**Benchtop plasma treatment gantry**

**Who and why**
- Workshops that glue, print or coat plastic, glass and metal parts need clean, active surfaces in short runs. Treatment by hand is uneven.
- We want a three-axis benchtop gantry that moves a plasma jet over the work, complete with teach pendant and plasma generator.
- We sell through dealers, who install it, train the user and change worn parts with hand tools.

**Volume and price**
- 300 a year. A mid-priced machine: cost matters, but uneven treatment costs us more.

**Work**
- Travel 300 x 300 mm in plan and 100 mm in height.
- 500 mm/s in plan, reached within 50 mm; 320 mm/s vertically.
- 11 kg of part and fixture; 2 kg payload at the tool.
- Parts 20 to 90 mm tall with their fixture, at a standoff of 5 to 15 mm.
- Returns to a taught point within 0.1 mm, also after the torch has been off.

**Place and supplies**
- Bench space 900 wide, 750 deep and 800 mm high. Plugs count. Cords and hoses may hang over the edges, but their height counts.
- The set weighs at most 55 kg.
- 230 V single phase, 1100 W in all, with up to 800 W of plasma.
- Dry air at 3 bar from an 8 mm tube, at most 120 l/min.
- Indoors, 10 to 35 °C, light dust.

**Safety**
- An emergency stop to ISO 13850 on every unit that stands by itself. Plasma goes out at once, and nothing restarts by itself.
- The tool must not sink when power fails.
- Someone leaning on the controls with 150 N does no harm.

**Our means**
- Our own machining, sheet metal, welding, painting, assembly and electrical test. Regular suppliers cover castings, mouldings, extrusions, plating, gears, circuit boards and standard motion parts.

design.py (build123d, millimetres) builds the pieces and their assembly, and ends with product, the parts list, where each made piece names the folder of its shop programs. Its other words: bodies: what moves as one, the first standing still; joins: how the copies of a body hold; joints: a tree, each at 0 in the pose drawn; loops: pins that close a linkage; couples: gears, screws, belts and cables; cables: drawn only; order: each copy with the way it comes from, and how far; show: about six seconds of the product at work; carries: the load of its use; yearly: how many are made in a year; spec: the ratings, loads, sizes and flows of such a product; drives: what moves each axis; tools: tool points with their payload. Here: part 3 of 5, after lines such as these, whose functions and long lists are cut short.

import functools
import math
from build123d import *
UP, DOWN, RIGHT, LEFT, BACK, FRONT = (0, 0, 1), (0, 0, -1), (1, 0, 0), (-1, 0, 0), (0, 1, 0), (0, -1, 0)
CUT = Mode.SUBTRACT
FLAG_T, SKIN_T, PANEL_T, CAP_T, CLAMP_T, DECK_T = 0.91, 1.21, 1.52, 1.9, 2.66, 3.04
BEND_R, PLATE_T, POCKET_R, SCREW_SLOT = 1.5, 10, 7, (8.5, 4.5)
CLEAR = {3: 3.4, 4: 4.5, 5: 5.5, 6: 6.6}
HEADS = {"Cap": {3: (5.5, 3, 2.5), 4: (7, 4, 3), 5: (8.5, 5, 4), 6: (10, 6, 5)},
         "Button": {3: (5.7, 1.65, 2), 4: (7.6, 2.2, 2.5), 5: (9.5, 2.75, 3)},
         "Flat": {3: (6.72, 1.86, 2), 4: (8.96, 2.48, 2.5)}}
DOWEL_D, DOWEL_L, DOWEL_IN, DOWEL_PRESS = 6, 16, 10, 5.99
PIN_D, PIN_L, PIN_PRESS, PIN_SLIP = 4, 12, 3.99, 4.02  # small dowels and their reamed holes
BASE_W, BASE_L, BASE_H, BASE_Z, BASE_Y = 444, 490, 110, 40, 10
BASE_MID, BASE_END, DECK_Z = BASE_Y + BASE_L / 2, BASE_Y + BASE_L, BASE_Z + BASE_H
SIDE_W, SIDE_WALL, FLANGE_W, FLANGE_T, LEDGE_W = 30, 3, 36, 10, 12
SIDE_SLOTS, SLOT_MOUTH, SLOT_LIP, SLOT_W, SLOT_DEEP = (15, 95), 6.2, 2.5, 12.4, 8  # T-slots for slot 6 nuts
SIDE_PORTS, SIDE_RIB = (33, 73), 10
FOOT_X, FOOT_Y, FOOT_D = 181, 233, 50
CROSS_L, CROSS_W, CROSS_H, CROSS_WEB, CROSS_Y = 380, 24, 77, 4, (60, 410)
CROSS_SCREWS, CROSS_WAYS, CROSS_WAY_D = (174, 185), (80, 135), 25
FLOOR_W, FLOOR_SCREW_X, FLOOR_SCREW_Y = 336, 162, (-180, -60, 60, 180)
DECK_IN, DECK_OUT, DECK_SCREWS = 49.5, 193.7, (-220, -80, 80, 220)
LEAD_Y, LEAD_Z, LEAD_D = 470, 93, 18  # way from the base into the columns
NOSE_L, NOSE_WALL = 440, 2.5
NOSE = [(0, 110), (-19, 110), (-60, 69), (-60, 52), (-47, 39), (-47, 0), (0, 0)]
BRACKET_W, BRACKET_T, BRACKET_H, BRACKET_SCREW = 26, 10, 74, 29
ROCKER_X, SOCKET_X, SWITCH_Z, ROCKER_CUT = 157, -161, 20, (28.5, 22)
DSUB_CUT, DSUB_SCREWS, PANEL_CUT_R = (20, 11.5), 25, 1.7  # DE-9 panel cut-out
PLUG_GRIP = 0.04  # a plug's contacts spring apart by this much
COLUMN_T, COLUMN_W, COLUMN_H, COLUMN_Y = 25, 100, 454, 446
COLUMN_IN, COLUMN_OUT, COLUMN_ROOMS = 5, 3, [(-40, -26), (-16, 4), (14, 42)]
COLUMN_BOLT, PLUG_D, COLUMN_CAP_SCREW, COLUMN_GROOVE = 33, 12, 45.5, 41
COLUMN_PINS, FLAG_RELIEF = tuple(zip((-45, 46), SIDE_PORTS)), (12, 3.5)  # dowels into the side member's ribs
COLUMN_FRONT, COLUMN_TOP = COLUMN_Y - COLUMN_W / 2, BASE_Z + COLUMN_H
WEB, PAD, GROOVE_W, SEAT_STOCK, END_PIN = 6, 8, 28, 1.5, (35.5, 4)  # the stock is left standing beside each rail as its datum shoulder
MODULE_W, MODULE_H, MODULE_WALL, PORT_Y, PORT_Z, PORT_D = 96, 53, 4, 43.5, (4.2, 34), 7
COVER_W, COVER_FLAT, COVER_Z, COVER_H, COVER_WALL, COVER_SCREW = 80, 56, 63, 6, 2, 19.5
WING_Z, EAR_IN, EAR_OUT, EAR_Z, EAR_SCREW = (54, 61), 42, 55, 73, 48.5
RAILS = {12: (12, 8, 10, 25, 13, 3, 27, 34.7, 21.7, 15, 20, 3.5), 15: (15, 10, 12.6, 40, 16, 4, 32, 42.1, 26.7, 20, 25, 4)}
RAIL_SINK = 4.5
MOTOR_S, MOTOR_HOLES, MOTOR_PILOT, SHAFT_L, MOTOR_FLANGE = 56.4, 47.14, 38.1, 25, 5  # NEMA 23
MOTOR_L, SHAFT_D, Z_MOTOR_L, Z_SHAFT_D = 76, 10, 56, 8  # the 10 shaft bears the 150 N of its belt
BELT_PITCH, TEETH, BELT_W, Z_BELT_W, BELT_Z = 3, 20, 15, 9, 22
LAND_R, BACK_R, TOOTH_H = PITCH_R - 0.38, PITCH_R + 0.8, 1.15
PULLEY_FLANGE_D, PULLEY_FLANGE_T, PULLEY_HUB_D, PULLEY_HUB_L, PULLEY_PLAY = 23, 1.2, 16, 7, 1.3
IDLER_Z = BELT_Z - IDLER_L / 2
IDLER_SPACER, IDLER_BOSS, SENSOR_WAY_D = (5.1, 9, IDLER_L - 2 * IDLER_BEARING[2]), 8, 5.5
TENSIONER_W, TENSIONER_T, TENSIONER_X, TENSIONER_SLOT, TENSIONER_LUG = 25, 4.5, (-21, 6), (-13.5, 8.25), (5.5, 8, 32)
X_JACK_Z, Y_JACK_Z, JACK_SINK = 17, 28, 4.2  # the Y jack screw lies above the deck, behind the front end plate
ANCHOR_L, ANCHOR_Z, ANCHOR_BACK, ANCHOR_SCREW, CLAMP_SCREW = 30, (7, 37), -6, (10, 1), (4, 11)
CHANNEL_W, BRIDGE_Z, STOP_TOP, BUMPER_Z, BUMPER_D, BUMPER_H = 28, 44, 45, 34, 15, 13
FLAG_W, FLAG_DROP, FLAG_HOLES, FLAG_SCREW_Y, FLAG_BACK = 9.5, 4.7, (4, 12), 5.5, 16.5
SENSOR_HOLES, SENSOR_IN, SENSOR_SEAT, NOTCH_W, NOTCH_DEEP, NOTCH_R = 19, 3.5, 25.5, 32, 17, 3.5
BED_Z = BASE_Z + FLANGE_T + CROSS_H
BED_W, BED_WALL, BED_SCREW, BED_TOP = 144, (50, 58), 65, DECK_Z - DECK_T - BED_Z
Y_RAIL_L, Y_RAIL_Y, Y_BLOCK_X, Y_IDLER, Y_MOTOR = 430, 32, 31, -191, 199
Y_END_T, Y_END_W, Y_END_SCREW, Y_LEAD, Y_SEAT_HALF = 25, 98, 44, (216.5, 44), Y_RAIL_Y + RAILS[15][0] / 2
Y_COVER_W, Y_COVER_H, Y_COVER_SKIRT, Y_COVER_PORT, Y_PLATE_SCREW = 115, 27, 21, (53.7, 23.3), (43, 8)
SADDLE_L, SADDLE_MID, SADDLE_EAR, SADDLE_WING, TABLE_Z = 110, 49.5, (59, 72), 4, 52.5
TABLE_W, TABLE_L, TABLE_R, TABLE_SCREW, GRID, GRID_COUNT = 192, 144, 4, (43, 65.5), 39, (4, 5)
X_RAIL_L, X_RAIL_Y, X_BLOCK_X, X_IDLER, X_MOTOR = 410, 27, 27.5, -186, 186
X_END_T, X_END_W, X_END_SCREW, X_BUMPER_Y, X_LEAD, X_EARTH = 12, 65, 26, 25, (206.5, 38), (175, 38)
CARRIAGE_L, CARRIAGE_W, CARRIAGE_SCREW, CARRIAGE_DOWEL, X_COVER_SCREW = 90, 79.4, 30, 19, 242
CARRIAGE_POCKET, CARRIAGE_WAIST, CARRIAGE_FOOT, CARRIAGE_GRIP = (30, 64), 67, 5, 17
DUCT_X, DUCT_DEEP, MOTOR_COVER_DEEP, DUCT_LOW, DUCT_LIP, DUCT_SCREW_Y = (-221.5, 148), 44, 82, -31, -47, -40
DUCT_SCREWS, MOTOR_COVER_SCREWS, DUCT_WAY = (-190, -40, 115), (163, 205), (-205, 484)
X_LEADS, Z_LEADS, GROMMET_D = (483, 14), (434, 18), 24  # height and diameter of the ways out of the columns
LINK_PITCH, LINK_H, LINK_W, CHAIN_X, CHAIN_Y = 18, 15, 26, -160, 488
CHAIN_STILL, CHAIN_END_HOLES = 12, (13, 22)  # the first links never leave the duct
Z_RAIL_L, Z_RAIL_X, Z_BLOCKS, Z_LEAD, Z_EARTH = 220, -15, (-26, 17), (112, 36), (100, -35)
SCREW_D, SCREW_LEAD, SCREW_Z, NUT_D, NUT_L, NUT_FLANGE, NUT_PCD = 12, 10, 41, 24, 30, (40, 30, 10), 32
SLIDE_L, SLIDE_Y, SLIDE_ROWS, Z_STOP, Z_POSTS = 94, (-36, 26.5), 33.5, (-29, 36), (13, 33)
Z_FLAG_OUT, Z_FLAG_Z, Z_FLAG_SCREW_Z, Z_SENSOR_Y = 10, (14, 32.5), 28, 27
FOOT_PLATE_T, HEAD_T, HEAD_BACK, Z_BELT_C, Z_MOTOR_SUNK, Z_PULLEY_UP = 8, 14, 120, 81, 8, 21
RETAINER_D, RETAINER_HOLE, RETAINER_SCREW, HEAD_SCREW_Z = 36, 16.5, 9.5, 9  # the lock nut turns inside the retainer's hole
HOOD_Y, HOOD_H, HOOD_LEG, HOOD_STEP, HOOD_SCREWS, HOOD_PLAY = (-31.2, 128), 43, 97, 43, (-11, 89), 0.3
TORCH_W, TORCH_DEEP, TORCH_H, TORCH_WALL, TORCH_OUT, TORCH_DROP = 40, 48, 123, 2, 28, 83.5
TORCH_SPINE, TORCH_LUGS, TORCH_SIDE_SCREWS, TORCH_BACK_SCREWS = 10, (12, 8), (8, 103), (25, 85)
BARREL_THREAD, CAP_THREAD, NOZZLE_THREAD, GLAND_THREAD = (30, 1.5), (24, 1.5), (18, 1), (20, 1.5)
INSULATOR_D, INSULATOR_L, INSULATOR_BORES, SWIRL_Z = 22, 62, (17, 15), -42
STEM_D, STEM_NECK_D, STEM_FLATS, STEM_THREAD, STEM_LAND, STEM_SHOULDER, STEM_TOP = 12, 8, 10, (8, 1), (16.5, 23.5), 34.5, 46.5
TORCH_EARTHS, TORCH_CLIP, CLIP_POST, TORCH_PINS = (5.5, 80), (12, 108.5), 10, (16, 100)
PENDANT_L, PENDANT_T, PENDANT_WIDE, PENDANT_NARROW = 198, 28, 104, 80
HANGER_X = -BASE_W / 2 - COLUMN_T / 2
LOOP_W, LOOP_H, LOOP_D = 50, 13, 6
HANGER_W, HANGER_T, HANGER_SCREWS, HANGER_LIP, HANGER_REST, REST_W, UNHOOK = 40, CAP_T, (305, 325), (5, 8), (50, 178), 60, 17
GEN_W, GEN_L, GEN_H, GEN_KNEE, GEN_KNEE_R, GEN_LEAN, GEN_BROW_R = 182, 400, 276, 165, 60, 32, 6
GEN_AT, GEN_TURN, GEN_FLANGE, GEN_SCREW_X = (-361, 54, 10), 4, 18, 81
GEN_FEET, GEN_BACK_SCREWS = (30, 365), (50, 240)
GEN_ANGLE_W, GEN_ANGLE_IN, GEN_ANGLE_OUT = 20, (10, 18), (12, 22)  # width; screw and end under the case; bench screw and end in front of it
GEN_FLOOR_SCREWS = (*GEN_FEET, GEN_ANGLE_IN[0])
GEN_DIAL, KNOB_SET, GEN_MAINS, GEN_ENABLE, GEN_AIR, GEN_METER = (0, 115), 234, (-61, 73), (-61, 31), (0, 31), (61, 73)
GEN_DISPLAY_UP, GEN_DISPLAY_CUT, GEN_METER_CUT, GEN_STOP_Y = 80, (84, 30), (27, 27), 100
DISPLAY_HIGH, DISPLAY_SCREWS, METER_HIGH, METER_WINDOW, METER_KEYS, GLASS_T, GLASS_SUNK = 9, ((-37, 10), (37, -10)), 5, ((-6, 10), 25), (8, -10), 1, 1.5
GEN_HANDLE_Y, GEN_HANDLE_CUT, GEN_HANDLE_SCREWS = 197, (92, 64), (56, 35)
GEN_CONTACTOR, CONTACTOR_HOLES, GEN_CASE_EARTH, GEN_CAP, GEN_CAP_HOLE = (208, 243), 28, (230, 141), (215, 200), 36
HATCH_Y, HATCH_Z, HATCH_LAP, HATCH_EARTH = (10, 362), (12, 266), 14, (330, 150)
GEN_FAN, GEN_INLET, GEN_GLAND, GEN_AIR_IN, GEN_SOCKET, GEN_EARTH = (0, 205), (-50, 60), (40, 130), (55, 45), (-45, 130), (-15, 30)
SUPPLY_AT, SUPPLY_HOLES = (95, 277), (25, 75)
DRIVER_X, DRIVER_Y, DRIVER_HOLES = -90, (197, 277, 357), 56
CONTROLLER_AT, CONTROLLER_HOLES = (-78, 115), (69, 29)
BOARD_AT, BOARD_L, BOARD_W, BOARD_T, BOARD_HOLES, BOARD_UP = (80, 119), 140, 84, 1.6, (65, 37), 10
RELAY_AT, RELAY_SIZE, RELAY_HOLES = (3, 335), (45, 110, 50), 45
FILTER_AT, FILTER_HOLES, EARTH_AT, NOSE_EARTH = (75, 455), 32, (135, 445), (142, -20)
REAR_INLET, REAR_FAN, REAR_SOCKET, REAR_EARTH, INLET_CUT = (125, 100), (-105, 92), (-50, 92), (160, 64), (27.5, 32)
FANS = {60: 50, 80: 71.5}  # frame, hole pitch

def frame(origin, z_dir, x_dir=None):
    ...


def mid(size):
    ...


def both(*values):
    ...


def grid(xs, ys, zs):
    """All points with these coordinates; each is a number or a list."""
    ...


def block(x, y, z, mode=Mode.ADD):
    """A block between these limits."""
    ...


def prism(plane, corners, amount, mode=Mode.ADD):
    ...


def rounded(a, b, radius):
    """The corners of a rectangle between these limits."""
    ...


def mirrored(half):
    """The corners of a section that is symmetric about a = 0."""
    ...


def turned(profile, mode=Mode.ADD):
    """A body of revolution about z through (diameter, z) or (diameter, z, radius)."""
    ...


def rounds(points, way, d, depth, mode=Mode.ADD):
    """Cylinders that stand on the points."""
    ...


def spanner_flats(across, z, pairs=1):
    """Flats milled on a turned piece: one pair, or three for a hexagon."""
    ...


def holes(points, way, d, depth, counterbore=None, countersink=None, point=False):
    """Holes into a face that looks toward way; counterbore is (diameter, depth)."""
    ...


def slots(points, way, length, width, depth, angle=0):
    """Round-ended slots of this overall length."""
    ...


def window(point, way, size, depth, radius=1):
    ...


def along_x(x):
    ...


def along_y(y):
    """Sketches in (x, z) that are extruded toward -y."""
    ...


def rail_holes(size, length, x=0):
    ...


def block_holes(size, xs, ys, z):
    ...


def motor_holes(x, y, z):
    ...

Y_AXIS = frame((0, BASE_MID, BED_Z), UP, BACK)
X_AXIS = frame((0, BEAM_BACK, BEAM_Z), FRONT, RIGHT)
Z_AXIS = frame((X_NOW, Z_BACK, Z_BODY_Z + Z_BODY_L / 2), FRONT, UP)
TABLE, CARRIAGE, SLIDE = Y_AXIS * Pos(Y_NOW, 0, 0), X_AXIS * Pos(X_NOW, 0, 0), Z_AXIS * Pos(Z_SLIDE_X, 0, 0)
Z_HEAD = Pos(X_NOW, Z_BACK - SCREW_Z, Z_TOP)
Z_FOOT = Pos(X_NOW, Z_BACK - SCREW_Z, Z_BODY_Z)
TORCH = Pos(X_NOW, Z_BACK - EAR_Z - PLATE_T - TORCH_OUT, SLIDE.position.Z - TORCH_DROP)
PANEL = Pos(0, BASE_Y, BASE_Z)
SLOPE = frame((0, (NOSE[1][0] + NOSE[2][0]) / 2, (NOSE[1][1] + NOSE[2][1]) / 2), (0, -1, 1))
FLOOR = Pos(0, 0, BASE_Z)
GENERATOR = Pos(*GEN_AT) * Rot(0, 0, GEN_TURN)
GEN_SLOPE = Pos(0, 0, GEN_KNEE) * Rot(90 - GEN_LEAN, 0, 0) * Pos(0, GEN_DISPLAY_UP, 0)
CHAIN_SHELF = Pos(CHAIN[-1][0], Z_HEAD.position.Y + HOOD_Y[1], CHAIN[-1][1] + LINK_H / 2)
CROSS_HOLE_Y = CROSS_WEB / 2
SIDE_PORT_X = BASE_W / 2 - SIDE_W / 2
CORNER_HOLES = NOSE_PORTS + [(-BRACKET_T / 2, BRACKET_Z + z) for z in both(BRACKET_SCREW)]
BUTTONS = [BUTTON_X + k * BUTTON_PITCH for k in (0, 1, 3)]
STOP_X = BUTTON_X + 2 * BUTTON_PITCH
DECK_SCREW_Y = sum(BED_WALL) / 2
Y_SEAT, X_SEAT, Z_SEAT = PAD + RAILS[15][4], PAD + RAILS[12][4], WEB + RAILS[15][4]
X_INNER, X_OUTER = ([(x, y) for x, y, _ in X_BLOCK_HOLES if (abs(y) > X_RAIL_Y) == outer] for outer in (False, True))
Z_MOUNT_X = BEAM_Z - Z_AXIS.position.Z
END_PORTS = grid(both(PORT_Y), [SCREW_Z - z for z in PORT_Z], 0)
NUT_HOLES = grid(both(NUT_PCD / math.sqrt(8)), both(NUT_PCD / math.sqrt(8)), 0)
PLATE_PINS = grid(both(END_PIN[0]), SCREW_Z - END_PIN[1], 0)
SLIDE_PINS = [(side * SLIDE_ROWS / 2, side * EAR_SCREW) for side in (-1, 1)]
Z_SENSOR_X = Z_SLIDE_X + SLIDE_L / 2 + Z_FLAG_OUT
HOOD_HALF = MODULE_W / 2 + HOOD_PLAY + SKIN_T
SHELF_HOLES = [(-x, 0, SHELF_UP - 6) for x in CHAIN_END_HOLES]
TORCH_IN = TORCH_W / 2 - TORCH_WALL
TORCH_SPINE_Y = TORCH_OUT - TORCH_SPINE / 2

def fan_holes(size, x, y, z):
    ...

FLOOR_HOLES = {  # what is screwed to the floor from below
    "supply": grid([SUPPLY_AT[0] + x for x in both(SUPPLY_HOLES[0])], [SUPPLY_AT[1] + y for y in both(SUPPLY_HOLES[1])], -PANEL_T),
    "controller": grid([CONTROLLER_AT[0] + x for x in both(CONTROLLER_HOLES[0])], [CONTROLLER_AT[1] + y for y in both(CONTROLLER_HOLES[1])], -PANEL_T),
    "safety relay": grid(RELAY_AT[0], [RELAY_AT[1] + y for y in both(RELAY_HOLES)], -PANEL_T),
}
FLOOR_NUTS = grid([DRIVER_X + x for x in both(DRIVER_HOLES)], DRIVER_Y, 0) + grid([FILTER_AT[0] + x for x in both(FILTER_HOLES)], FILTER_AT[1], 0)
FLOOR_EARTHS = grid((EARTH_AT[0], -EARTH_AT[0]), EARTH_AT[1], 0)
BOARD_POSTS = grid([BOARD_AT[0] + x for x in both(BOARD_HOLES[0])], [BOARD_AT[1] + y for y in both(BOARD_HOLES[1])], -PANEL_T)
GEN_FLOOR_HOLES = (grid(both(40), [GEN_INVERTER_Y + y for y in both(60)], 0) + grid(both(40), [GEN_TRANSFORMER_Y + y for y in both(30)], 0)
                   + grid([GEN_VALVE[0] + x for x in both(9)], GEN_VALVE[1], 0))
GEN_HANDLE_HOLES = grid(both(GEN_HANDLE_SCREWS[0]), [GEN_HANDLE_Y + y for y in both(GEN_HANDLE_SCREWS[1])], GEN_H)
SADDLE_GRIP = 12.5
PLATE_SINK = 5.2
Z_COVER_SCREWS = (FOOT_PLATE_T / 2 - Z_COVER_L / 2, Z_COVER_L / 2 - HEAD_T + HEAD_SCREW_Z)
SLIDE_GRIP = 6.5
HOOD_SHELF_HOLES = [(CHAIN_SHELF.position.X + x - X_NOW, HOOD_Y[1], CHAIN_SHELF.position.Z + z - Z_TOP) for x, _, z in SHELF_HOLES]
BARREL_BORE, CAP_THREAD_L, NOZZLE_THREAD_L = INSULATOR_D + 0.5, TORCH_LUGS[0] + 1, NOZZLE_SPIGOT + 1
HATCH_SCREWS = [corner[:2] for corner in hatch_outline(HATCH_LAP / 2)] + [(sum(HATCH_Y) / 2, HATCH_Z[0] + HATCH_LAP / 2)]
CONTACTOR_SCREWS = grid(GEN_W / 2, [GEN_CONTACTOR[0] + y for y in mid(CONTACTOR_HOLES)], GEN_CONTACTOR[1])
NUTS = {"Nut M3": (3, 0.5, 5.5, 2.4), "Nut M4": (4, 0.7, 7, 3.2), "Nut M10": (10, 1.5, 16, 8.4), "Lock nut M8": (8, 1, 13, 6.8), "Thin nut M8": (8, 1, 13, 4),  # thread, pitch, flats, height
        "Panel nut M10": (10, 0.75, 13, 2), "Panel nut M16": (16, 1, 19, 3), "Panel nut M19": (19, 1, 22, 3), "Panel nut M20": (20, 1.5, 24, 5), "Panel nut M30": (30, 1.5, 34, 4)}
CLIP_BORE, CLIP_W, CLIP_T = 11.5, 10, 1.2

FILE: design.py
def make_ball_nut():
    with BuildPart() as nut:
        rounds([(0, 0, 0)], UP, NUT_FLANGE[0], NUT_FLANGE[2])
        block(mid(NUT_FLANGE[0]), mid(NUT_FLANGE[1]), (0, NUT_FLANGE[2]), Mode.INTERSECT)
        rounds([(0, 0, 0)], DOWN, NUT_D, NUT_L)
        holes([(0, 0, -NUT_L)], DOWN, SCREW_D, NUT_L + NUT_FLANGE[2])
        holes(NUT_HOLES, DOWN, CLEAR[4], NUT_FLANGE[2])
    return nut.part


SENSOR_BASE, SENSOR_H, SENSOR_PLUG = 2.5, 9.5, (-7, 4.5, 2.5)


def make_sensor():
    """The slot is open at both ends, along x; the beam crosses it 1.5 under the top."""
    with BuildPart() as sensor:
        prism(Plane.XY, rounded(mid(6.4), mid(SENSOR_HOLES + 6), 2), SENSOR_BASE)
        block(mid(6.4), mid(13), (0, SENSOR_H))
        block(mid(6.4), mid(5), (3, SENSOR_H), CUT)
        block((SENSOR_PLUG[0], 0), (2.5, 6.5), (0, 5))  # keyed socket
        holes(grid(0, mid(SENSOR_HOLES), SENSOR_BASE), UP, 3.2, SENSOR_BASE)
    return sensor.part


def link_cheeks(x, outer, pin):
    """A pair of side plates from x to a round end about the pin; the outer ones have the eyes."""
    inside, between = LINK_W / 2 - 4, LINK_W / 2 - 2
    ends = sorted((x, pin + math.copysign(LINK_H / 2, pin - x)))
    corners = [(a, b, LINK_H / 2 - 0.01 if a != x else 0) for a, b, _ in rounded(ends, mid(LINK_H), 0)]
    for side in (-1, 1):
        y = sorted((side * (between + 0.1), side * LINK_W / 2) if outer else (side * inside, side * (between - 0.1)))
        prism(along_y(y[1]), corners, y[1] - y[0])
        if outer:
            holes([(pin, side * LINK_W / 2, 0)], (0, side, 0), 5.2, 2)
        else:
            rounds([(pin, side * inside, 0)], (0, side, 0), 5, 3.8)


def make_chain_link():
    with BuildPart() as link:
        middle = LINK_PITCH / 2
        block((middle - 1, middle + 1), mid(LINK_W), mid(LINK_H))
        block((middle - 3.5, middle + 3.5), mid(LINK_W - 8.4), mid(LINK_H))
        block((0, LINK_PITCH), mid(LINK_W - 8), mid(LINK_H - 4), CUT)
        link_cheeks(middle, False, 0)
        link_cheeks(middle, True, LINK_PITCH)
    return link.part


CHAIN_FLOOR = 2.5


def make_chain_end(way):
    """The fixed end (way -1) has the eyes, the moving end (way 1) the pins."""
    with BuildPart() as end:
        x = (way * (LINK_H / 2 + 0.5), way * (CHAIN_END_HOLES[1] + 5))
        block(x, mid(LINK_W), mid(LINK_H))
        block(x, mid(LINK_W - 8), (CHAIN_FLOOR - LINK_H / 2, LINK_H), CUT)
        link_cheeks(way * LINK_PITCH / 2, way < 0, 0)
        holes(grid([way * x for x in CHAIN_END_HOLES], 0, CHAIN_FLOOR - LINK_H / 2), UP, CLEAR[3], CHAIN_FLOOR, countersink=HEADS["Flat"][3][0])
    return end.part


# ---------------------------------------------------------------- bought: panel parts; z = 0 is the panel's face
def make_button(size):
    with BuildPart() as button:
        turned([(0, 2.3), (size - 5, 2.3), (size - 5, 1.4), (size - 4.4, 1.4), (size - 4.4, 2), (size, 2), (size + 3, 0.6), (size + 3, 0), (size, 0), (size, -16), (size - 2, -16), (size - 2, -30), (0, -30)])
    return button.part


def make_stop_body():
    with BuildPart() as body:
        turned([(0, 7), (12, 7), (12, 5), (24, 5), (24, 0), (16, 0), (16, -10), (15.5, -10), (15.5, -28), (0, -28)])
    return body.part


def make_stop_head():
    with BuildPart() as head:
        turned([(0, 7), (27, 7), (30, 8), (30, 15, 3), (14, 17, 20), (0, 17)])
    return head.part


def snap_body(size, deep, panel):
    """The part of a snap-in unit behind the panel, with a springy barb at each side."""
    prism(Plane.XY, rounded(mid(size[0] - 0.3), mid(size[1] - 0.3), 2), -deep)
    for side in (-1, 1):
        edge = side * (size[0] / 2 - 0.15)
        prism(along_y(4), [(edge, -panel - 0.05), (edge + side * 0.65, -panel - 0.05), (edge, -panel - 6)], 8)
        block((edge - side * 0.9, edge - side * 2.2), mid(10), (0, -deep + 2), CUT)
        for y in (4, -5):
            block((edge + side, edge - side), (y, y + 1), (0, -deep + 2), CUT)
        block((edge + side, edge - side), mid(10), (0, -0.8), CUT)


def make_rocker_housing():
    with BuildPart() as housing:
        snap_body(ROCKER_CUT, 17, NOSE_WALL)
        prism(Plane.XY, rounded(mid(31), mid(25), 1), 2.2)
        window((0, 0, 2.2), UP, (21, 18), 1.7, 0.5)
    return housing.part


def make_rocker():
    with BuildPart() as rocker:
        prism(along_y(8.7), [(-10.2, 0.5), (10.2, 0.5), (10.2, 6.5, 0.5), (0, 3.8, 8), (-10.2, 3, 0.5)], 17.4)
    return rocker.part


C14_WELL, C14_PINS = mirrored([(11.2, -3), (11.2, 8), (6.5, 13)]), ((-7, 3), (7, 3), (0, 7))  # IEC 60320
COUPLER_END, WALL_PLUG_L, WALL_PLUG_H, CORD_D, CORD_GRIP = (0, 5, 52), 44, 22, 6.5, 17  # the cord is moulded into both tails


def make_coupler():
    with BuildPart() as coupler:
        prism(Plane.XY.offset(3), C14_WELL, -16)
        prism(Plane.XY.offset(3), rounded(mid(27), (-4, 14), 3), 32)
        rounds([(*COUPLER_END[:2], 35)], UP, 11, COUPLER_END[2] - 35)
        holes([COUPLER_END], UP, CORD_D, CORD_GRIP)
        for x, y in C14_PINS:
            block([x + a for a in mid(2 - PLUG_GRIP)], (y - 2, y + 2), (-13, 1), CUT)
    return coupler.part


def make_wall_plug():
    with BuildPart() as plug:
        prism(Plane.XY, rounded(mid(34), mid(WALL_PLUG_H), 6), 26)
        rounds([(0, 0, 26)], UP, 11, WALL_PLUG_L - 26)
        holes([(0, 0, WALL_PLUG_L)], UP, CORD_D, CORD_GRIP)
        for x, y in ((-7, -5), (7, -5), (0, 6)):
            block((x - 0.75, x + 0.75), (y - 3, y + 3), (-18, 0))
    return plug.part


def make_inlet():
    with BuildPart() as inlet:
        snap_body(INLET_CUT, 24, PANEL_T)
        prism(Plane.XY, rounded(mid(31), mid(36), 2), 3)
        prism(Plane.XY.offset(3), C14_WELL, -16, CUT)
        for x, y in C14_PINS:
            block((x - 1, x + 1), (y - 2, y + 2), (-13, 0))
        block(mid(20), (-14, -7), (3, 3.6))  # fuse drawer
    return inlet.part


def instrument(cut, rim, high, glass):
    snap_body(cut, 24, SKIN_T)
    prism(Plane.XY, rounded(mid(cut[0] + 2 * rim), mid(cut[1] + 2 * rim), 1.5), high)
    prism(Plane.XY.offset(high), glass, -GLASS_SUNK, CUT)


DISPLAY_GLASS, METER_GLASS = rounded(*[mid(size - 2) for size in GEN_DISPLAY_CUT], 1), rounded(mid(METER_WINDOW[1]), METER_WINDOW[0], 1)
DISPLAY_HOLES = [(x, y, DISPLAY_HIGH - GLASS_SUNK) for x, y in DISPLAY_SCREWS]


def make_power_display():
    with BuildPart() as case:
        instrument(GEN_DISPLAY_CUT, 3, DISPLAY_HIGH, DISPLAY_GLASS)
        holes(DISPLAY_HOLES, UP, 3, 7)
    return case.part


def make_pressure_meter():
    with BuildPart() as case:
        instrument(GEN_METER_CUT, 2, METER_HIGH, METER_GLASS)
        for x in (-METER_KEYS[0], 0, METER_KEYS[0]):
            prism(Plane.XY.offset(METER_HIGH), rounded((x - 3, x + 3), [METER_KEYS[1] + y for y in mid(3.5)], 1), 0.8)
    return case.part


def make_glass(corners, z, screws=()):
    with BuildPart() as glass:
        prism(Plane.XY.offset(z), corners, GLASS_T)
        if screws:
            holes(screws, DOWN, CLEAR[3], GLASS_T)
    return glass.part


DSUB_SHELL = (17, 8.4, 6)


def make_dsub_socket():
    with BuildPart() as socket:
        prism(Plane.XY, rounded(mid(31), mid(13), 1), 1)
        prism(Plane.XY, rounded(mid(DSUB_CUT[0] - 1), mid(DSUB_CUT[1] - 1), 2), -10)
        prism(Plane.XY.offset(1), rounded(mid(DSUB_SHELL[0]), mid(DSUB_SHELL[1]), 2), DSUB_SHELL[2])
        rounds(grid(mid(DSUB_SCREWS), 0, 0), DOWN, 3, 7)
    return socket.part


PLUG_LENGTHS = (46, 34)


def make_dsub_plug(length):
    with BuildPart() as plug:
        neck = length - 12
        prism(along_y(7.5), mirrored([(16.5, 0), (16.5, 11, 2), (9, 15, 2), (8.5, neck - 2, 2), (5, neck + 1)]), 15)
        turned([(0, neck), (9, neck), (7, length), (0, length)])
        rounds(grid(mid(DSUB_SCREWS + 1), 0, 8), UP, 6, neck - 8)  # thumb screws
        window((0, 0, 0), DOWN, [size - PLUG_GRIP for size in DSUB_SHELL[:2]], DSUB_SHELL[2], 2)
    return plug.part


def make_bulkhead(bore, inside):
    """A round socket or a push-in air fitting with an M16 barrel."""
    with BuildPart() as bulkhead:
        turned([(bore, 9), (15, 9), (15, 3), (19, 3), (19, 0), (16, 0), (16, -10), (13, -10), (13, -16), (inside, -16), (inside, -6), (bore, -5)])
    return bulkhead.part


ROUND_PLUG_L = 34


def make_round_plug():
    with BuildPart() as plug:
        turned([(0, 9), (15, 9), (15, 3.5), (18.5, 3.5), (18.5, 12), (15, 12), (15, 26), (11, 28), (11, ROUND_PLUG_L), (0, ROUND_PLUG_L)])
    return plug.part


def make_grommet():
    with BuildPart() as grommet:
        bore, rim = GROMMET_D - 4, GROMMET_D + 4
        turned([(bore, 2, 0.8), (rim, 2, 1.2), (rim, 0), (GROMMET_D, 0), (GROMMET_D, -SKIN_T), (rim, -SKIN_T), (rim, -SKIN_T - 2, 1.2), (bore, -SKIN_T - 2, 0.8)])
    return grommet.part


def make_bush(hole, length):
    """Lines a cable way; its collar lies on z = 0, and its bead springs out behind the wall."""
    with BuildPart() as bush:
        bore = hole - 1.6
        turned([(bore, 1, 0.5), (hole + 1.8, 1, 0.5), (hole + 1.8, 0), (hole, 0), (hole, -length), (hole + 1.2, -length), (hole - 0.6, -length - 1.8), (bore, -length - 1.8)])
    return bush.part


GLAND_H, CONDUIT_D = 28, 20


def make_gland():
    with BuildPart() as gland:
        turned([(15, -8), (GLAND_THREAD[0], -8), (GLAND_THREAD[0], 0), (31, 0), (31, 3), (29, 3), (29, 7), (34, 7), (34, GLAND_H, 3), (CONDUIT_D + 1, GLAND_H), (CONDUIT_D + 1, 8), (15, 8)])
        with Locations((0, 0, 16.5)), PolarLocations(17, 12):
            Box(2.4, 2.6, 17)
    return gland.part


def make_potentiometer():
    with BuildPart() as pot:
        turned([(0, -22), (22, -22), (22, -SKIN_T), (10, -SKIN_T), (10, 4), (6, 4), (6, 16), (0, 16)])
    return pot.part


def make_knob():
    with BuildPart() as knob:
        turned([(0, 16), (6, 16), (6, 4.5), (17, 4.5), (17, 0.5), (36, 0.5), (36, 2.5), (25, 5.5), (22, 6), (20, 20, 1.5), (0, 20)])
        with Locations((0, 0, 14)), PolarLocations(12.6, 10):
            Cylinder(2.6, 14, mode=CUT)
        with Locations(Rot(0, 0, KNOB_SET) * Pos(12, 0, 10)):  # pointer
            Box(8, 2, 14)
    return knob.part


def make_regulator():
    with BuildPart() as regulator:
        block(mid(40), mid(40), (-45, -SKIN_T))
        turned([(0, -SKIN_T), (30, -SKIN_T), (30, 6), (24, 6), (24, 8), (27, 8), (26, 21, 2), (0, 21)])
    return regulator.part


def make_fan(size):
    with BuildPart() as fan:
        prism(Plane.XY, rounded(mid(size), mid(size), 4), 25)
        holes([(0, 0, 25)], UP, size - 3, 25)
        holes(grid(mid(FANS[size]), mid(FANS[size]), 25), UP, 4.3, 25)
        rounds([(0, 0, 0)], UP, size / 2, 23)
        block(mid(size - 2), mid(3), (0, 3))
        with Locations((0, 0, 13)), PolarLocations(0.34 * size, 7), Locations(Rot(45, 0, 0)):
            Box(0.24 * size, 16, 1)
    return fan.part

def make_handle():
    with BuildPart() as handle:
        prism(Plane.XY, rounded(mid(124), mid(84), 4), 2)
        prism(Plane.XY, rounded(mid(GEN_HANDLE_CUT[0] - 1), mid(GEN_HANDLE_CUT[1] - 1), 4), -20)
        window((0, 0, 2), UP, (GEN_HANDLE_CUT[0] - 5, GEN_HANDLE_CUT[1] - 5), 20, 3)
        prism(along_x(2 - GEN_HANDLE_CUT[0] / 2), rounded((4, 20), (-9, 0), 3), GEN_HANDLE_CUT[0] - 4)
        holes(grid(both(GEN_HANDLE_SCREWS[0]), both(GEN_HANDLE_SCREWS[1]), 2), UP, CLEAR[3], 2)
    return handle.part


def make_rubber_foot():
    with BuildPart() as foot:
        turned([(CLEAR[4], 0), (20, 0), (17, GEN_AT[2]), (9, GEN_AT[2]), (9, 4), (CLEAR[4], 4)])
    return foot.part


# ---------------------------------------------------------------- bought: electrics
def make_supply():
    with BuildPart() as supply:
        block(mid(115), mid(215), (0, 30))
        block(mid(110), (-107.5, -90.5), (16, 30), CUT)  # nine terminals between barriers
        with Locations((0, -99, 20)), GridLocations(10, 0, 10, 1):
            Box(1.5, 17, 8)
        holes(grid(both(SUPPLY_HOLES[0]), both(SUPPLY_HOLES[1]), 0), DOWN, 4, 6)
        slots(grid([10 * k for k in range(-4, 5)], (-45, 5, 55), 30), UP, 40, 4, 1, 90)
    return supply.part


def make_driver():
    with BuildPart() as driver:
        block(mid(118), mid(75), (0, 3))
        block(mid(100), (-37.5, 25), (3, 34))
        block(mid(90), (25, 36), (3, 22))  # plug-in terminals
        holes(grid(both(DRIVER_HOLES), 0, 3), UP, CLEAR[4], 3)
    return driver.part


def make_controller():
    with BuildPart() as controller:
        block(mid(148), mid(68), (0, 18))
        block(mid(148), mid(40), (18, 26))
        holes(grid(both(CONTROLLER_HOLES[0]), both(CONTROLLER_HOLES[1]), 0), DOWN, 3, 6)
    return controller.part


def make_filter():
    with BuildPart() as mains:
        block(mid(74), mid(14), (0, 3))
        prism(Plane.XY, rounded(mid(52), mid(46), 4), 30)
        holes(grid(both(FILTER_HOLES), 0, 3), UP, CLEAR[4], 3)
    return mains.part


def make_safety_relay():
    with BuildPart() as relay:
        wide, long, high = RELAY_SIZE
        block(mid(wide), mid(long), (0, high - 12))
        block(mid(wide), mid(long - 40), (0, high))  # between the plug-in terminals
        holes(grid(0, both(RELAY_HOLES), 0), DOWN, 4, 6)
    return relay.part


CONTACTOR_DEEP = 38


def make_contactor():
    with BuildPart() as contactor:
        prism(Plane.XY, rounded(mid(50), mid(34), 2), CONTACTOR_DEEP)
        holes(grid(mid(CONTACTOR_HOLES), 0, 0), DOWN, 4, 8)
    return contactor.part


def make_heat_sink():
    with BuildPart() as sink:
        block(mid(100), mid(140), (0, 45))
        for k in range(-3, 4):
            block((10 * k - 3.5, 10 * k + 3.5), mid(140), (4, 39), CUT)
        holes(grid(both(40), both(60), 0), DOWN, 4, 8)
    return sink.part


def make_inverter():
    with BuildPart() as inverter:
        block(mid(110), mid(150), (53, 54.6))
        for x, y, _ in grid(both(30), both(25), 0):  # power transistors
            block((x - 8, x + 8), (y - 10, y + 10), (45, 53))
        rounds(grid((-32, 0), -30, 54.6), UP, 30, 45)
        block((10, 45), (5, 45), (54.6, 85))
        block(mid(100), (-73, -63), (54.6, 66))  # terminals
        block(mid(100), (63, 73), (54.6, 66))
    return inverter.part


def make_transformer():
    with BuildPart() as transformer:
        prism(Plane.XY, rounded(mid(100), mid(86), 6), 95)
        rounds(grid(25, 0, 95), UP, 16, 12)  # high-voltage terminal
        holes(grid(both(40), both(30), 0), DOWN, 4, 8)
    return transformer.part


def make_valve():
    with BuildPart() as valve:
        block(mid(28), mid(36), (0, 22))
        rounds([(0, 0, 22)], UP, 22, 26)
        holes(grid(both(9), 0, 0), DOWN, 4, 8)
    return valve.part


def make_insulator():
    with BuildPart() as tube:
        wide, narrow = INSULATOR_BORES
        turned([(wide, 0), (BARREL_BORE - 0.1, 0), (BARREL_BORE - 0.1, -INSULATOR_L), (narrow, -INSULATOR_L), (narrow, SWIRL_Z), (wide, SWIRL_Z)])
    return tube.part


SLEEVE_BORE = 27.6  # stretched over the cap


def make_o_ring(bore, cord):
    with BuildPart() as ring:
        Torus((bore + cord) / 2, cord / 2)
    return ring.part


FITTING_THREAD_L, FITTING_TOP = 6.5, 14.5


def make_air_fitting():
    """z = 0 is its own seal, on the end of the stem."""
    with BuildPart() as fitting:
        turned([(3, 0), (STEM_THREAD[0], 0), (STEM_THREAD[0], -FITTING_THREAD_L), (13.5, -FITTING_THREAD_L), (13.5, 2.5), (11.5, 3.5), (11.5, FITTING_TOP), (6.1, FITTING_TOP), (6.1, 2.5), (3, 2.5)])
        spanner_flats(12, (-FITTING_THREAD_L, 3.5), 3)
    return fitting.part


# ---------------------------------------------------------------- bought: teach pendant
PENDANT_SEAM, PENDANT_WALL, SCREEN, SCREEN_Y = (-12.5, -15.5), 2.5, (68, 48), -42
KEYS = [(x, -79, w) for x, w in ((-22.5, 12), (0, 20), (22.5, 12))] + [(15 * (k - 1.5), -92 - 12.6 * row, 12) for row in range(7) for k in range(4)]


def pendant_outline(inset=0):
    wide, narrow = PENDANT_WIDE / 2 - inset, PENDANT_NARROW / 2 - inset
    return mirrored([(wide - 22, -inset, 60), (wide, -4 - inset, 11 - inset), (wide, -68, 30), (narrow - 2, -98, 30), (narrow, inset - PENDANT_L, 13 - inset)])


def make_pendant_front():
    with BuildPart() as front:
        prism(Plane.XY, pendant_outline(), PENDANT_SEAM[0])
        fillet(front.edges().group_by(Axis.Z)[-1], 6)
        prism(Plane.XY.offset(-PENDANT_WALL - 1), pendant_outline(PENDANT_WALL), -PENDANT_T, CUT)
        window((0, SCREEN_Y, 0), UP, SCREEN, 2)
        for x, y, wide in KEYS:
            window((x, y, 0), UP, (wide + 0.4, 10.4), PENDANT_WALL + 1, 1.6)
    return front.part


def make_pendant_keys():
    with BuildPart() as keys:
        block(mid(64), (-176, -72), (-PENDANT_WALL - 2.5, -PENDANT_WALL - 1))
        for x, y, wide in KEYS:
            prism(Plane.XY.offset(-PENDANT_WALL - 1), rounded((x - wide / 2, x + wide / 2), (y - 5, y + 5), 1.5), PENDANT_WALL + 2.5)
    return keys.part


def make_pendant_board():
    with BuildPart() as board:
        prism(Plane.XY.offset(-PENDANT_WALL - 2.5), pendant_outline(PENDANT_WALL + 1), -BOARD_T)
    return board.part


def make_pendant_band():
    """The soft seal between the shells, with the loop that the pendant hangs by."""
    with BuildPart() as band:
        prism(Plane.XY.offset(PENDANT_SEAM[0]), pendant_outline(), PENDANT_SEAM[1] - PENDANT_SEAM[0])
        prism(Plane.XY, pendant_outline(PENDANT_WALL), -PENDANT_T, CUT)
        half, top, plane = LOOP_W / 2 + LOOP_D / 2, LOOP_H + LOOP_D / 2, Plane.XY.offset(LOOP_D / 2 - PENDANT_T / 2)
        prism(plane, [(-half, 0), (LOOP_D - half, 0), (LOOP_D - half, top - LOOP_D, 1), (half - LOOP_D, top - LOOP_D, 1), (half - LOOP_D, 0), (half, 0), (half, top, 9), (-half, top, 9)], -LOOP_D)
        for x in both(LOOP_W / 2):
            block((x - LOOP_D / 2, x + LOOP_D / 2), (-1, 1), PENDANT_SEAM)
    return band.part


def make_pendant_back():
    with BuildPart() as back:
        prism(Plane.XY.offset(-PENDANT_T), pendant_outline(), PENDANT_T + PENDANT_SEAM[1])
        fillet(back.edges().group_by(Axis.Z)[0], 8)
        prism(Plane.XY.offset(4 - PENDANT_T), pendant_outline(PENDANT_WALL + 1), PENDANT_T, CUT)
        prism(along_y(-PENDANT_L), rounded(mid(DSUB_SHELL[0]), [z - PENDANT_T / 2 for z in mid(DSUB_SHELL[1])], 2), DSUB_SHELL[2])
    return back.part


# ---------------------------------------------------------------- where the small parts go
HERE, FLIP = Pos(), Rot(0, 0, 180)
Y_ENDS = [Y_AXIS * turn * Pos(BASE_L / 2 - Y_END_T, 0, 0) for turn in (HERE, FLIP)]
X_ENDS = [X_AXIS * turn * Pos(BASE_W / 2 - X_END_T, 0, 0) for turn in (HERE, FLIP)]
MOTORS = [Y_AXIS * Pos(Y_MOTOR, 0, 0), X_AXIS * Pos(X_MOTOR, 0, 0)]
IDLERS = [Y_AXIS * Pos(Y_IDLER, 0, 0), X_AXIS * Pos(X_IDLER, 0, 0)]
Z_MOTOR = Z_HEAD * Pos(0, Z_BELT_C, Z_MOTOR_SUNK)
PULLEY_Z = IDLER_Z - PULLEY_HUB_L
Z_BELT_Z = Z_PULLEY_UP + PULLEY_HUB_L + PULLEY_FLANGE_T + (Z_BELT_W + PULLEY_PLAY) / 2
REAR = Pos(0, BASE_END, 0)
NOSE_FACE = NOSE[5][0]
SWIRL_TOP, SHOULDER = TORCH * Pos(0, 0, STEM_TOP), TORCH * Pos(0, 0, STEM_SHOULDER)
SPINE_FACE, PIN_IN = TORCH_OUT - TORCH_SPINE, PIN_L / 2
COLUMN_BOLTS = grid(0, [COLUMN_Y + y for y in both(COLUMN_BOLT)], [BASE_Z + z for z in SIDE_SLOTS])
TERMINAL_T, WAY_Z = 0.8, BASE_Z + FLANGE_T + CROSS_H / 2
BUSHES = {"Cross member bush": (CROSS_WAY_D, CROSS_WEB), "Side member bush": (LEAD_D, SIDE_W + COLUMN_IN), "Sensor lead bush": (SENSOR_WAY_D, PAD + SEAT_STOCK),
          "Z lead bush": (SENSOR_WAY_D, PAD), "Right column bush": (X_LEADS[1], COLUMN_IN), "Left column bush": (Z_LEADS[1], COLUMN_IN)}  # hole, length


def on_wall(spot, y):
    return [(spot[0], y, spot[1])]


# name: piece, frame, points, the way that its head or body looks. Screws and nuts on the axes go in with medium thread lock.
FITTED = {
    "cross": ("Cap screw M5x20", HERE, grid(both(*CROSS_SCREWS), [y + CROSS_HOLE_Y for y in CROSS_Y], BASE_Z), DOWN),
    "bed": ("Cap screw M5x16", HERE, grid(both(BED_SCREW), [y + CROSS_HOLE_Y for y in CROSS_Y], BED_Z + PAD), UP),
    "deck": ("Flat screw M3x10", Y_AXIS, grid(DECK_SCREWS, both(DECK_SCREW_Y), DECK_Z - BED_Z), UP),
    "floor": ("Button screw M4x10", FLOOR, grid(both(FLOOR_SCREW_X), [BASE_MID + y for y in FLOOR_SCREW_Y], -PANEL_T), DOWN),
    "floor nuts": ("Clinch nut M4", FLOOR, [(x, y, -PANEL_T) for x, y, _ in FLOOR_NUTS + FLOOR_EARTHS], DOWN),
    "board posts": ("Standoff", FLOOR, BOARD_POSTS, UP),
    "supply": ("Button screw M4x6", FLOOR, FLOOR_HOLES["supply"], DOWN),
    "controller": ("Button screw M3x6", FLOOR, FLOOR_HOLES["controller"], DOWN),
    "safety relay": ("Button screw M4x6", FLOOR, FLOOR_HOLES["safety relay"], DOWN),
    "drivers": ("Button screw M4x8", FLOOR, [(x, y, 3) for x, y, _ in FLOOR_NUTS], UP),
    "earth": ("Button screw M4x6", FLOOR, [(x, y, TERMINAL_T) for x, y, _ in FLOOR_EARTHS], UP),
    "board": ("Button screw M3x6", FLOOR, [(x, y, z + BOARD_UP + BOARD_T) for x, y, z in BOARD_POSTS], UP),
    "brackets": ("Cap screw M5x12", PANEL, grid(both(SIDE_PORT_X), 5.5 - BRACKET_T, SIDE_PORTS), FRONT),
    "rear panel": ("Button screw M5x12", REAR * FLOOR, grid(both(SIDE_PORT_X), PANEL_T, SIDE_PORTS), BACK),
    "fan": ("Button screw M4x30", REAR, fan_holes(60, REAR_FAN[0], PANEL_T, REAR_FAN[1]), BACK),
    "fan nuts": ("Nut M4", REAR, fan_holes(60, REAR_FAN[0], -25, REAR_FAN[1]), FRONT),
    "rear earth nut": ("Clinch nut M4", REAR, on_wall(REAR_EARTH, PANEL_T), BACK),
    "rear earth": ("Button screw M4x6", REAR, on_wall(REAR_EARTH, -TERMINAL_T), FRONT),
    "cross bushes": ("Cross member bush", HERE, grid(both(*CROSS_WAYS), [y - CROSS_W / 2 for y in CROSS_Y], WAY_Z), FRONT),
    "Y lead": ("Sensor lead bush", Y_AXIS, [(*Y_LEAD, 0)], DOWN),
    "X lead": ("Sensor lead bush", X_AXIS, [(*X_LEAD, 0)], DOWN),
    "Z lead": ("Z lead bush", Z_AXIS, [(*Z_LEAD, 0)], DOWN),
    "right way out": ("Right column bush", HERE, [(BASE_W / 2, LEAD_Y, X_LEADS[0])], LEFT),
    "left way out": ("Left column bush", HERE, [(-BASE_W / 2, LEAD_Y, Z_LEADS[0])], RIGHT),
    "socket nut": ("Panel nut M16", REAR, on_wall(REAR_SOCKET, 0), FRONT),
    "nose earth": ("Button screw M4x8", PANEL, [(*NOSE_EARTH, 0)], DOWN),
    "nose earth nut": ("Nut M4", PANEL, [(*NOSE_EARTH, NOSE_WALL + TERMINAL_T)], UP),
    "button nuts": ("Panel nut M19", PANEL * SLOPE, grid(BUTTONS, 0, -NOSE_WALL), DOWN),
    "stop nut": ("Panel nut M16", PANEL * SLOPE, [(STOP_X, 0, -NOSE_WALL)], DOWN),
    "pendant socket": ("Nut M3", PANEL, grid([SOCKET_X + x for x in mid(DSUB_SCREWS)], NOSE_FACE + NOSE_WALL, SWITCH_Z), BACK),
    "Y rails": ("Cap screw M3x12", Y_AXIS, grid(rail_holes(15, Y_RAIL_L), both(Y_RAIL_Y), PAD + RAILS[15][1] - RAIL_SINK), UP),
    "Y blocks": ("Cap screw M3x16", TABLE, block_holes(15, both(Y_BLOCK_X), both(Y_RAIL_Y), Y_SEAT + SADDLE_GRIP), UP),
    "Y home end": ("Cap screw M4x20", Y_ENDS[0], grid(Y_END_T / 2, both(Y_END_SCREW), 0), DOWN),
    "Y idler end": ("Cap screw M4x20", Y_ENDS[1], grid(Y_END_T / 2, both(Y_END_SCREW), 0), DOWN),
    "Y jack": ("Cap screw M4x35", Y_ENDS[1], [(Y_END_T - JACK_SINK, 0, Y_JACK_Z)], RIGHT),
    "table dowels": ("Dowel", TABLE, grid(0, both(TABLE_SCREW[1]), TABLE_Z - DOWEL_IN), UP),
    "table": ("Cap screw M5x16", TABLE, grid(both(TABLE_SCREW[0]), both(TABLE_SCREW[1]), TABLE_Z + PLATE_T - PLATE_SINK), UP),
    "X rails": ("Cap screw M3x10", X_AXIS, grid(rail_holes(12, X_RAIL_L), both(X_RAIL_Y), PAD + RAILS[12][1] - RAIL_SINK), UP),
    "X blocks": ("Cap screw M3x20", CARRIAGE, [(*p, X_SEAT + CARRIAGE_GRIP) for p in X_INNER], UP),
    "X feet": ("Cap screw M3x8", CARRIAGE, [(*p, X_SEAT + CARRIAGE_FOOT) for p in X_OUTER], UP),
    "X home end": ("Flat screw M4x16", X_ENDS[0], grid(X_END_T / 2, both(X_END_SCREW), 0), DOWN),
    "X idler end": ("Flat screw M4x16", X_ENDS[1], grid(X_END_T / 2, both(X_END_SCREW), 0), DOWN),
    "X jack": ("Cap screw M4x16", X_ENDS[1], [(X_END_T - JACK_SINK, 0, X_JACK_Z)], RIGHT),
    "X earth": ("Button screw M4x8", X_AXIS, [(*X_EARTH, -TERMINAL_T)], DOWN),
    "X cover": ("Button screw M3x12", X_AXIS, grid(both(X_COVER_SCREW), both(COVER_SCREW), COVER_Z + COVER_H), UP),
    "duct": ("Button screw M3x8", X_AXIS, grid(DUCT_SCREWS + MOTOR_COVER_SCREWS, DUCT_SCREW_Y, -SKIN_T), DOWN),
    "duct nuts": ("Clinch nut M3", HERE, grid([CHAIN_X - x for x in CHAIN_END_HOLES], CHAIN_Y, COLUMN_TOP - SKIN_T), DOWN),
    "chain foot": ("Flat screw M3x6", HERE, grid([CHAIN_X - x for x in CHAIN_END_HOLES], CHAIN_Y, COLUMN_TOP + CHAIN_FLOOR), UP),
    "column caps": ("Button screw M3x8", HERE, grid(both(BASE_W / 2 + COLUMN_T / 2), [COLUMN_Y + y for y in both(COLUMN_CAP_SCREW)], COLUMN_TOP + PANEL_T), UP),
    "hanger": ("Button screw M3x8", HERE, grid(HANGER_X, COLUMN_FRONT - HANGER_T, HANGER_SCREWS), FRONT),
    "carriage dowels": ("Dowel", CARRIAGE, [(side * CARRIAGE_DOWEL, side * EAR_SCREW, EAR_Z - DOWEL_IN) for side in (-1, 1)], UP),
    "Z body": ("Cap screw M5x20", Z_AXIS, grid([Z_MOUNT_X + x for x in both(EAR_SCREW)], both(CARRIAGE_SCREW), PAD), UP),
    "Z rail": ("Cap screw M3x10", Z_AXIS, grid(rail_holes(15, Z_RAIL_L, Z_RAIL_X), 0, WEB + RAILS[15][1] - RAIL_SINK), UP),
    "Z blocks": ("Cap screw M3x10", SLIDE, block_holes(15, Z_BLOCKS, [0], Z_SEAT + SLIDE_GRIP), UP),
    "Z flag": ("Button screw M3x6", SLIDE, grid([SLIDE_L / 2 - x for x in FLAG_HOLES], SLIDE_Y[1] + FLAG_T, Z_FLAG_SCREW_Z), BACK),
    "Z earth": ("Button screw M4x8", Z_AXIS, [(*Z_EARTH, -TERMINAL_T)], DOWN),
    "Z head pins": ("Small dowel", Z_HEAD, [(x, y, -PIN_IN) for x, y, _ in PLATE_PINS], UP),
    "Z foot pins": ("Small dowel", Z_FOOT, [(x, y, PIN_IN) for x, y, _ in PLATE_PINS], DOWN),
    "slide pins": ("Small dowel", SLIDE, [(*p, EAR_Z - PIN_IN) for p in SLIDE_PINS], UP),
    "torch pins": ("Small dowel", TORCH, grid(0, TORCH_OUT - PIN_IN, TORCH_PINS), BACK),
    "ball nut": ("Cap screw M4x20", SLIDE, [(SLIDE_L / 2 + NUT_FLANGE[2], a, SCREW_Z + b) for a, b, _ in NUT_HOLES], RIGHT),
    "Z head": ("Cap screw M4x25", Z_HEAD, [(x, y, HEAD_T) for x, y, _ in END_PORTS], UP),
    "Z foot": ("Button screw M4x16", Z_FOOT, [(x, y, -FOOT_PLATE_T) for x, y, _ in END_PORTS], DOWN),
    "Z motor": ("Cap screw M4x12", Z_HEAD, motor_holes(0, Z_BELT_C, HEAD_T), UP),
    "Z sensor": ("Button screw M3x8", Z_AXIS, grid(Z_SENSOR_X, [Z_SENSOR_Y + y for y in mid(SENSOR_HOLES)], PAD + SENSOR_BASE), UP),
    "retainer": ("Button screw M3x8", Z_HEAD, grid(both(RETAINER_SCREW), both(RETAINER_SCREW), HEAD_T + CAP_T), UP),
    "lock nut": ("Lock nut M8", Z_HEAD, [(0, 0, HEAD_T)], UP),
    "Z screw pulley": ("Set screw", Z_HEAD, [(2.5 + 4, 0, Z_PULLEY_UP + PULLEY_HUB_L / 2)], RIGHT),
    "Z motor pulley": ("Set screw", Z_HEAD, [(Z_SHAFT_D / 2 + 3.5, Z_BELT_C, Z_PULLEY_UP + PULLEY_HUB_L / 2)], RIGHT),
    "Z cover": ("Button screw M3x12", Z_AXIS * Pos((HEAD_T - FOOT_PLATE_T) / 2, 0, 0), grid(Z_COVER_SCREWS, both(COVER_SCREW), COVER_Z + COVER_H), UP),
    "hood nuts": ("Clinch nut M3", Z_HEAD, [(x, y - SKIN_T, z) for x, y, z in HOOD_SHELF_HOLES], FRONT),
    "chain bracket": ("Button screw M3x6", CHAIN_SHELF, [(x, PANEL_T, z) for x, _, z in SHELF_HOLES], BACK),
    "bracket nuts": ("Clinch nut M3", CHAIN_SHELF, grid([-x for x in CHAIN_END_HOLES], CHAIN_Y - CHAIN_SHELF.position.Y, PANEL_T), UP),
    "chain head": ("Flat screw M3x6", CHAIN_SHELF, grid([-x for x in CHAIN_END_HOLES], CHAIN_Y - CHAIN_SHELF.position.Y, -CHAIN_FLOOR), DOWN),
    "Z plate": ("Cap screw M5x16", SLIDE, grid((-SLIDE_ROWS, 0, SLIDE_ROWS), both(EAR_SCREW), EAR_Z + PLATE_T - PLATE_SINK), UP),
    "torch": ("Cap screw M4x14", TORCH, grid(both(TORCH_IN / 2), TORCH_OUT + PLATE_T - 4.5, TORCH_BACK_SCREWS), BACK),
    "torch earth": ("Button screw M4x8", TORCH, grid(both(TORCH_EARTHS[0]), SPINE_FACE - TERMINAL_T, TORCH_EARTHS[1]), FRONT),
    "clip post": ("Clip post", TORCH, on_wall(TORCH_CLIP, SPINE_FACE), FRONT),
    "clip": ("Button screw M4x8", TORCH, on_wall(TORCH_CLIP, SPINE_FACE - CLIP_POST - 2 * CLIP_T), FRONT),
    "live nut": ("Thin nut M8", SHOULDER, [(0, 0, TERMINAL_T)], UP),
    "handle nuts": ("Clinch nut M3", GENERATOR, [(x, y, z - SKIN_T) for x, y, z in GEN_HANDLE_HOLES], DOWN),
    "handle": ("Button screw M3x6", GENERATOR, [(x, y, z + 2) for x, y, z in GEN_HANDLE_HOLES], UP),
    "dial nut": ("Panel nut M10", GENERATOR, on_wall(GEN_DIAL, 0), FRONT),
    "display": ("Button screw M3x6", GENERATOR * GEN_SLOPE, [(x, y, z + GLASS_T) for x, y, z in DISPLAY_HOLES], UP),
    "regulator nut": ("Panel nut M30", GENERATOR, on_wall(GEN_AIR, 0), FRONT),
    "mains nut": ("Panel nut M19", GENERATOR, on_wall(GEN_MAINS, SKIN_T), BACK),
    "enable nut": ("Panel nut M16", GENERATOR, on_wall(GEN_ENABLE, SKIN_T), BACK),
    "generator stop nut": ("Panel nut M16", GENERATOR, [(0, GEN_STOP_Y, GEN_H - SKIN_T)], DOWN),
    "generator floor": ("Button screw M4x8", GENERATOR, GEN_FLOOR_HOLES, DOWN),
    "generator feet": ("Button screw M4x10", GENERATOR, grid(both(GEN_SCREW_X), GEN_FEET, -4), DOWN),
    "generator angles": ("Button screw M4x8", GENERATOR, grid(both(GEN_SCREW_X), GEN_ANGLE_IN[0], -CLAMP_T), DOWN),
    "generator back": ("Button screw M4x6", GENERATOR, grid(both(GEN_SCREW_X), GEN_L, GEN_BACK_SCREWS), BACK),
    "generator fan": ("Button screw M4x30", GENERATOR, fan_holes(80, GEN_FAN[0], GEN_L, GEN_FAN[1]), BACK),
    "generator fan nuts": ("Nut M4", GENERATOR, fan_holes(80, GEN_FAN[0], GEN_L - SKIN_T - 25, GEN_FAN[1]), FRONT),
    "generator port nuts": ("Panel nut M16", GENERATOR, on_wall(GEN_AIR_IN, GEN_L - SKIN_T) + on_wall(GEN_SOCKET, GEN_L - SKIN_T), FRONT),
    "gland nut": ("Panel nut M20", GENERATOR, on_wall(GEN_GLAND, GEN_L - SKIN_T), FRONT),
    "case earth": ("Button screw M4x6", GENERATOR, [(GEN_W / 2, *GEN_CASE_EARTH)], RIGHT),
    "case earth nut": ("Nut M4", GENERATOR, [(GEN_W / 2 - SKIN_T - TERMINAL_T, *GEN_CASE_EARTH)], LEFT),
    "contactor": ("Button screw M4x8", GENERATOR, CONTACTOR_SCREWS, RIGHT),
    "hatch nuts": ("Clinch nut M3", GENERATOR, [(SKIN_T - GEN_W / 2, *p) for p in HATCH_SCREWS], RIGHT),
    "hatch": ("Button screw M3x6", GENERATOR, [(-SKIN_T - GEN_W / 2, *p) for p in HATCH_SCREWS], LEFT),
    "hatch earth": ("Button screw M4x6", GENERATOR, [(-SKIN_T - GEN_W / 2, *HATCH_EARTH)], LEFT),
    "hatch earth nut": ("Nut M4", GENERATOR, [(TERMINAL_T - GEN_W / 2, *HATCH_EARTH)], RIGHT),
    "generator earth nut": ("Clinch nut M4", GENERATOR, on_wall(GEN_EARTH, GEN_L), BACK),
    "generator earth": ("Button screw M4x6", GENERATOR, on_wall(GEN_EARTH, GEN_L - SKIN_T - TERMINAL_T), FRONT),
}
FEET = grid(both(FOOT_X), [BASE_MID + y for y in both(FOOT_Y)], 0)
for k, (x, y, _) in enumerate(FEET, 1):
    FITTED[f"foot {k}"] = ("Nut M10", HERE, [(x, y, BASE_Z - NUTS["Nut M10"][3])], UP)

for hand, side in (("right", 1), ("left", -1)):
    out = (side, 0, 0)
    FITTED |= {
        f"{hand} cap": ("Button screw M3x8", PANEL, [(side * (NOSE_L / 2 + CAP_T), y, z) for y, z in CORNER_HOLES], out),
        f"{hand} slot nuts": ("Slot nut", Pos(side * (BASE_W / 2 - SLOT_LIP), 0, 0), COLUMN_BOLTS, out),
        f"{hand} column": ("Cap screw M6x12", Pos(side * (BASE_W / 2 + COLUMN_IN), 0, 0), COLUMN_BOLTS, out),
        f"{hand} column pins": ("Small dowel", HERE, [(side * (BASE_W / 2 - PIN_IN), COLUMN_Y + y, BASE_Z + z) for y, z in COLUMN_PINS], out),
        f"{hand} beam pins": ("Small dowel", X_AXIS, grid(side * (BASE_W / 2 - PIN_IN), both(END_PIN[0]), END_PIN[1]), out),
        f"{hand} way in": ("Side member bush", HERE, [(side * (BASE_W / 2 - SIDE_W), LEAD_Y, LEAD_Z)], (-side, 0, 0)),
        f"{hand} plugs": ("Hole plug", Pos(side * (BASE_W / 2 + COLUMN_T), 0, 0), COLUMN_BOLTS, out),
        f"{hand} beam": ("Button screw M4x35", X_AXIS, grid(side * (BASE_W / 2 + COLUMN_T), both(PORT_Y), PORT_Z), out),
        f"{hand} hood": ("Button screw M3x6", Z_HEAD, grid(side * HOOD_HALF, HOOD_SCREWS, HEAD_SCREW_Z), out),
        f"{hand} torch body": ("Button screw M3x8", TORCH, grid(side * TORCH_W / 2, TORCH_SPINE_Y, TORCH_SIDE_SCREWS), out),
        f"{hand} case floor nuts": ("Clinch nut M4", GENERATOR, grid(side * GEN_SCREW_X, GEN_FLOOR_SCREWS, 2 * SKIN_T), UP),
        f"{hand} case back nuts": ("Clinch nut M4", GENERATOR, grid(side * GEN_SCREW_X, GEN_L - 2 * SKIN_T, GEN_BACK_SCREWS), FRONT),
    }
for end, place in zip(("rear", "front"), Y_ENDS):
    FITTED |= {
        f"{end} Y cover": ("Button screw M3x8", place, grid(Y_END_T + CAP_T, both(Y_COVER_PORT[0]), DECK_Z - BED_Z + Y_COVER_PORT[1]), RIGHT),
        f"{end} Y plate": ("Button screw M4x10", place, grid(Y_END_T + CAP_T, both(Y_PLATE_SCREW[0]), DECK_Z - BED_Z + Y_PLATE_SCREW[1]), RIGHT),
    }
for axis, motor, idler, rider, end, length in (("Y", MOTORS[0], IDLERS[0], TABLE, Y_ENDS[0], SADDLE_L), ("X", MOTORS[1], IDLERS[1], CARRIAGE, X_ENDS[0], CARRIAGE_L)):
    FITTED |= {
        f"{axis} motor": ("Cap screw M4x12", motor, motor_holes(0, 0, -MOTOR_FLANGE), DOWN),
        f"{axis} pulley": ("Set screw", motor, [(SHAFT_D / 2 + 3.5, 0, PULLEY_Z + PULLEY_HUB_L / 2)], RIGHT),
        f"{axis} tensioner": ("Button screw M4x10", idler, grid(TENSIONER_SLOT[0], both(TENSIONER_SLOT[1]), WEB + TENSIONER_T), UP),
        f"{axis} clamp": ("Flat screw M3x10", rider, grid(both(CLAMP_SCREW[0]), BACK_R + CLAMP_T, [BELT_Z + z for z in both(CLAMP_SCREW[1])]), BACK),
        f"{axis} anchor": ("Cap screw M4x10", rider, grid(both(ANCHOR_SCREW[0]), ANCHOR_SCREW[1], BRIDGE_Z - 4), UP),
        f"{axis} flag": ("Button screw M3x6", rider, grid([length / 2 - x for x in FLAG_HOLES], FLAG_SCREW_Y, ANCHOR_Z[1] - FLAG_T), DOWN),
        f"{axis} sensor": ("Button screw M3x8", end, grid(SENSOR_IN, mid(SENSOR_HOLES), SENSOR_SEAT + SENSOR_BASE), UP),
    }


def places(piece):
    return [where * frame(point, way) for name, where, points, way in FITTED.values() if name == piece for point in points]
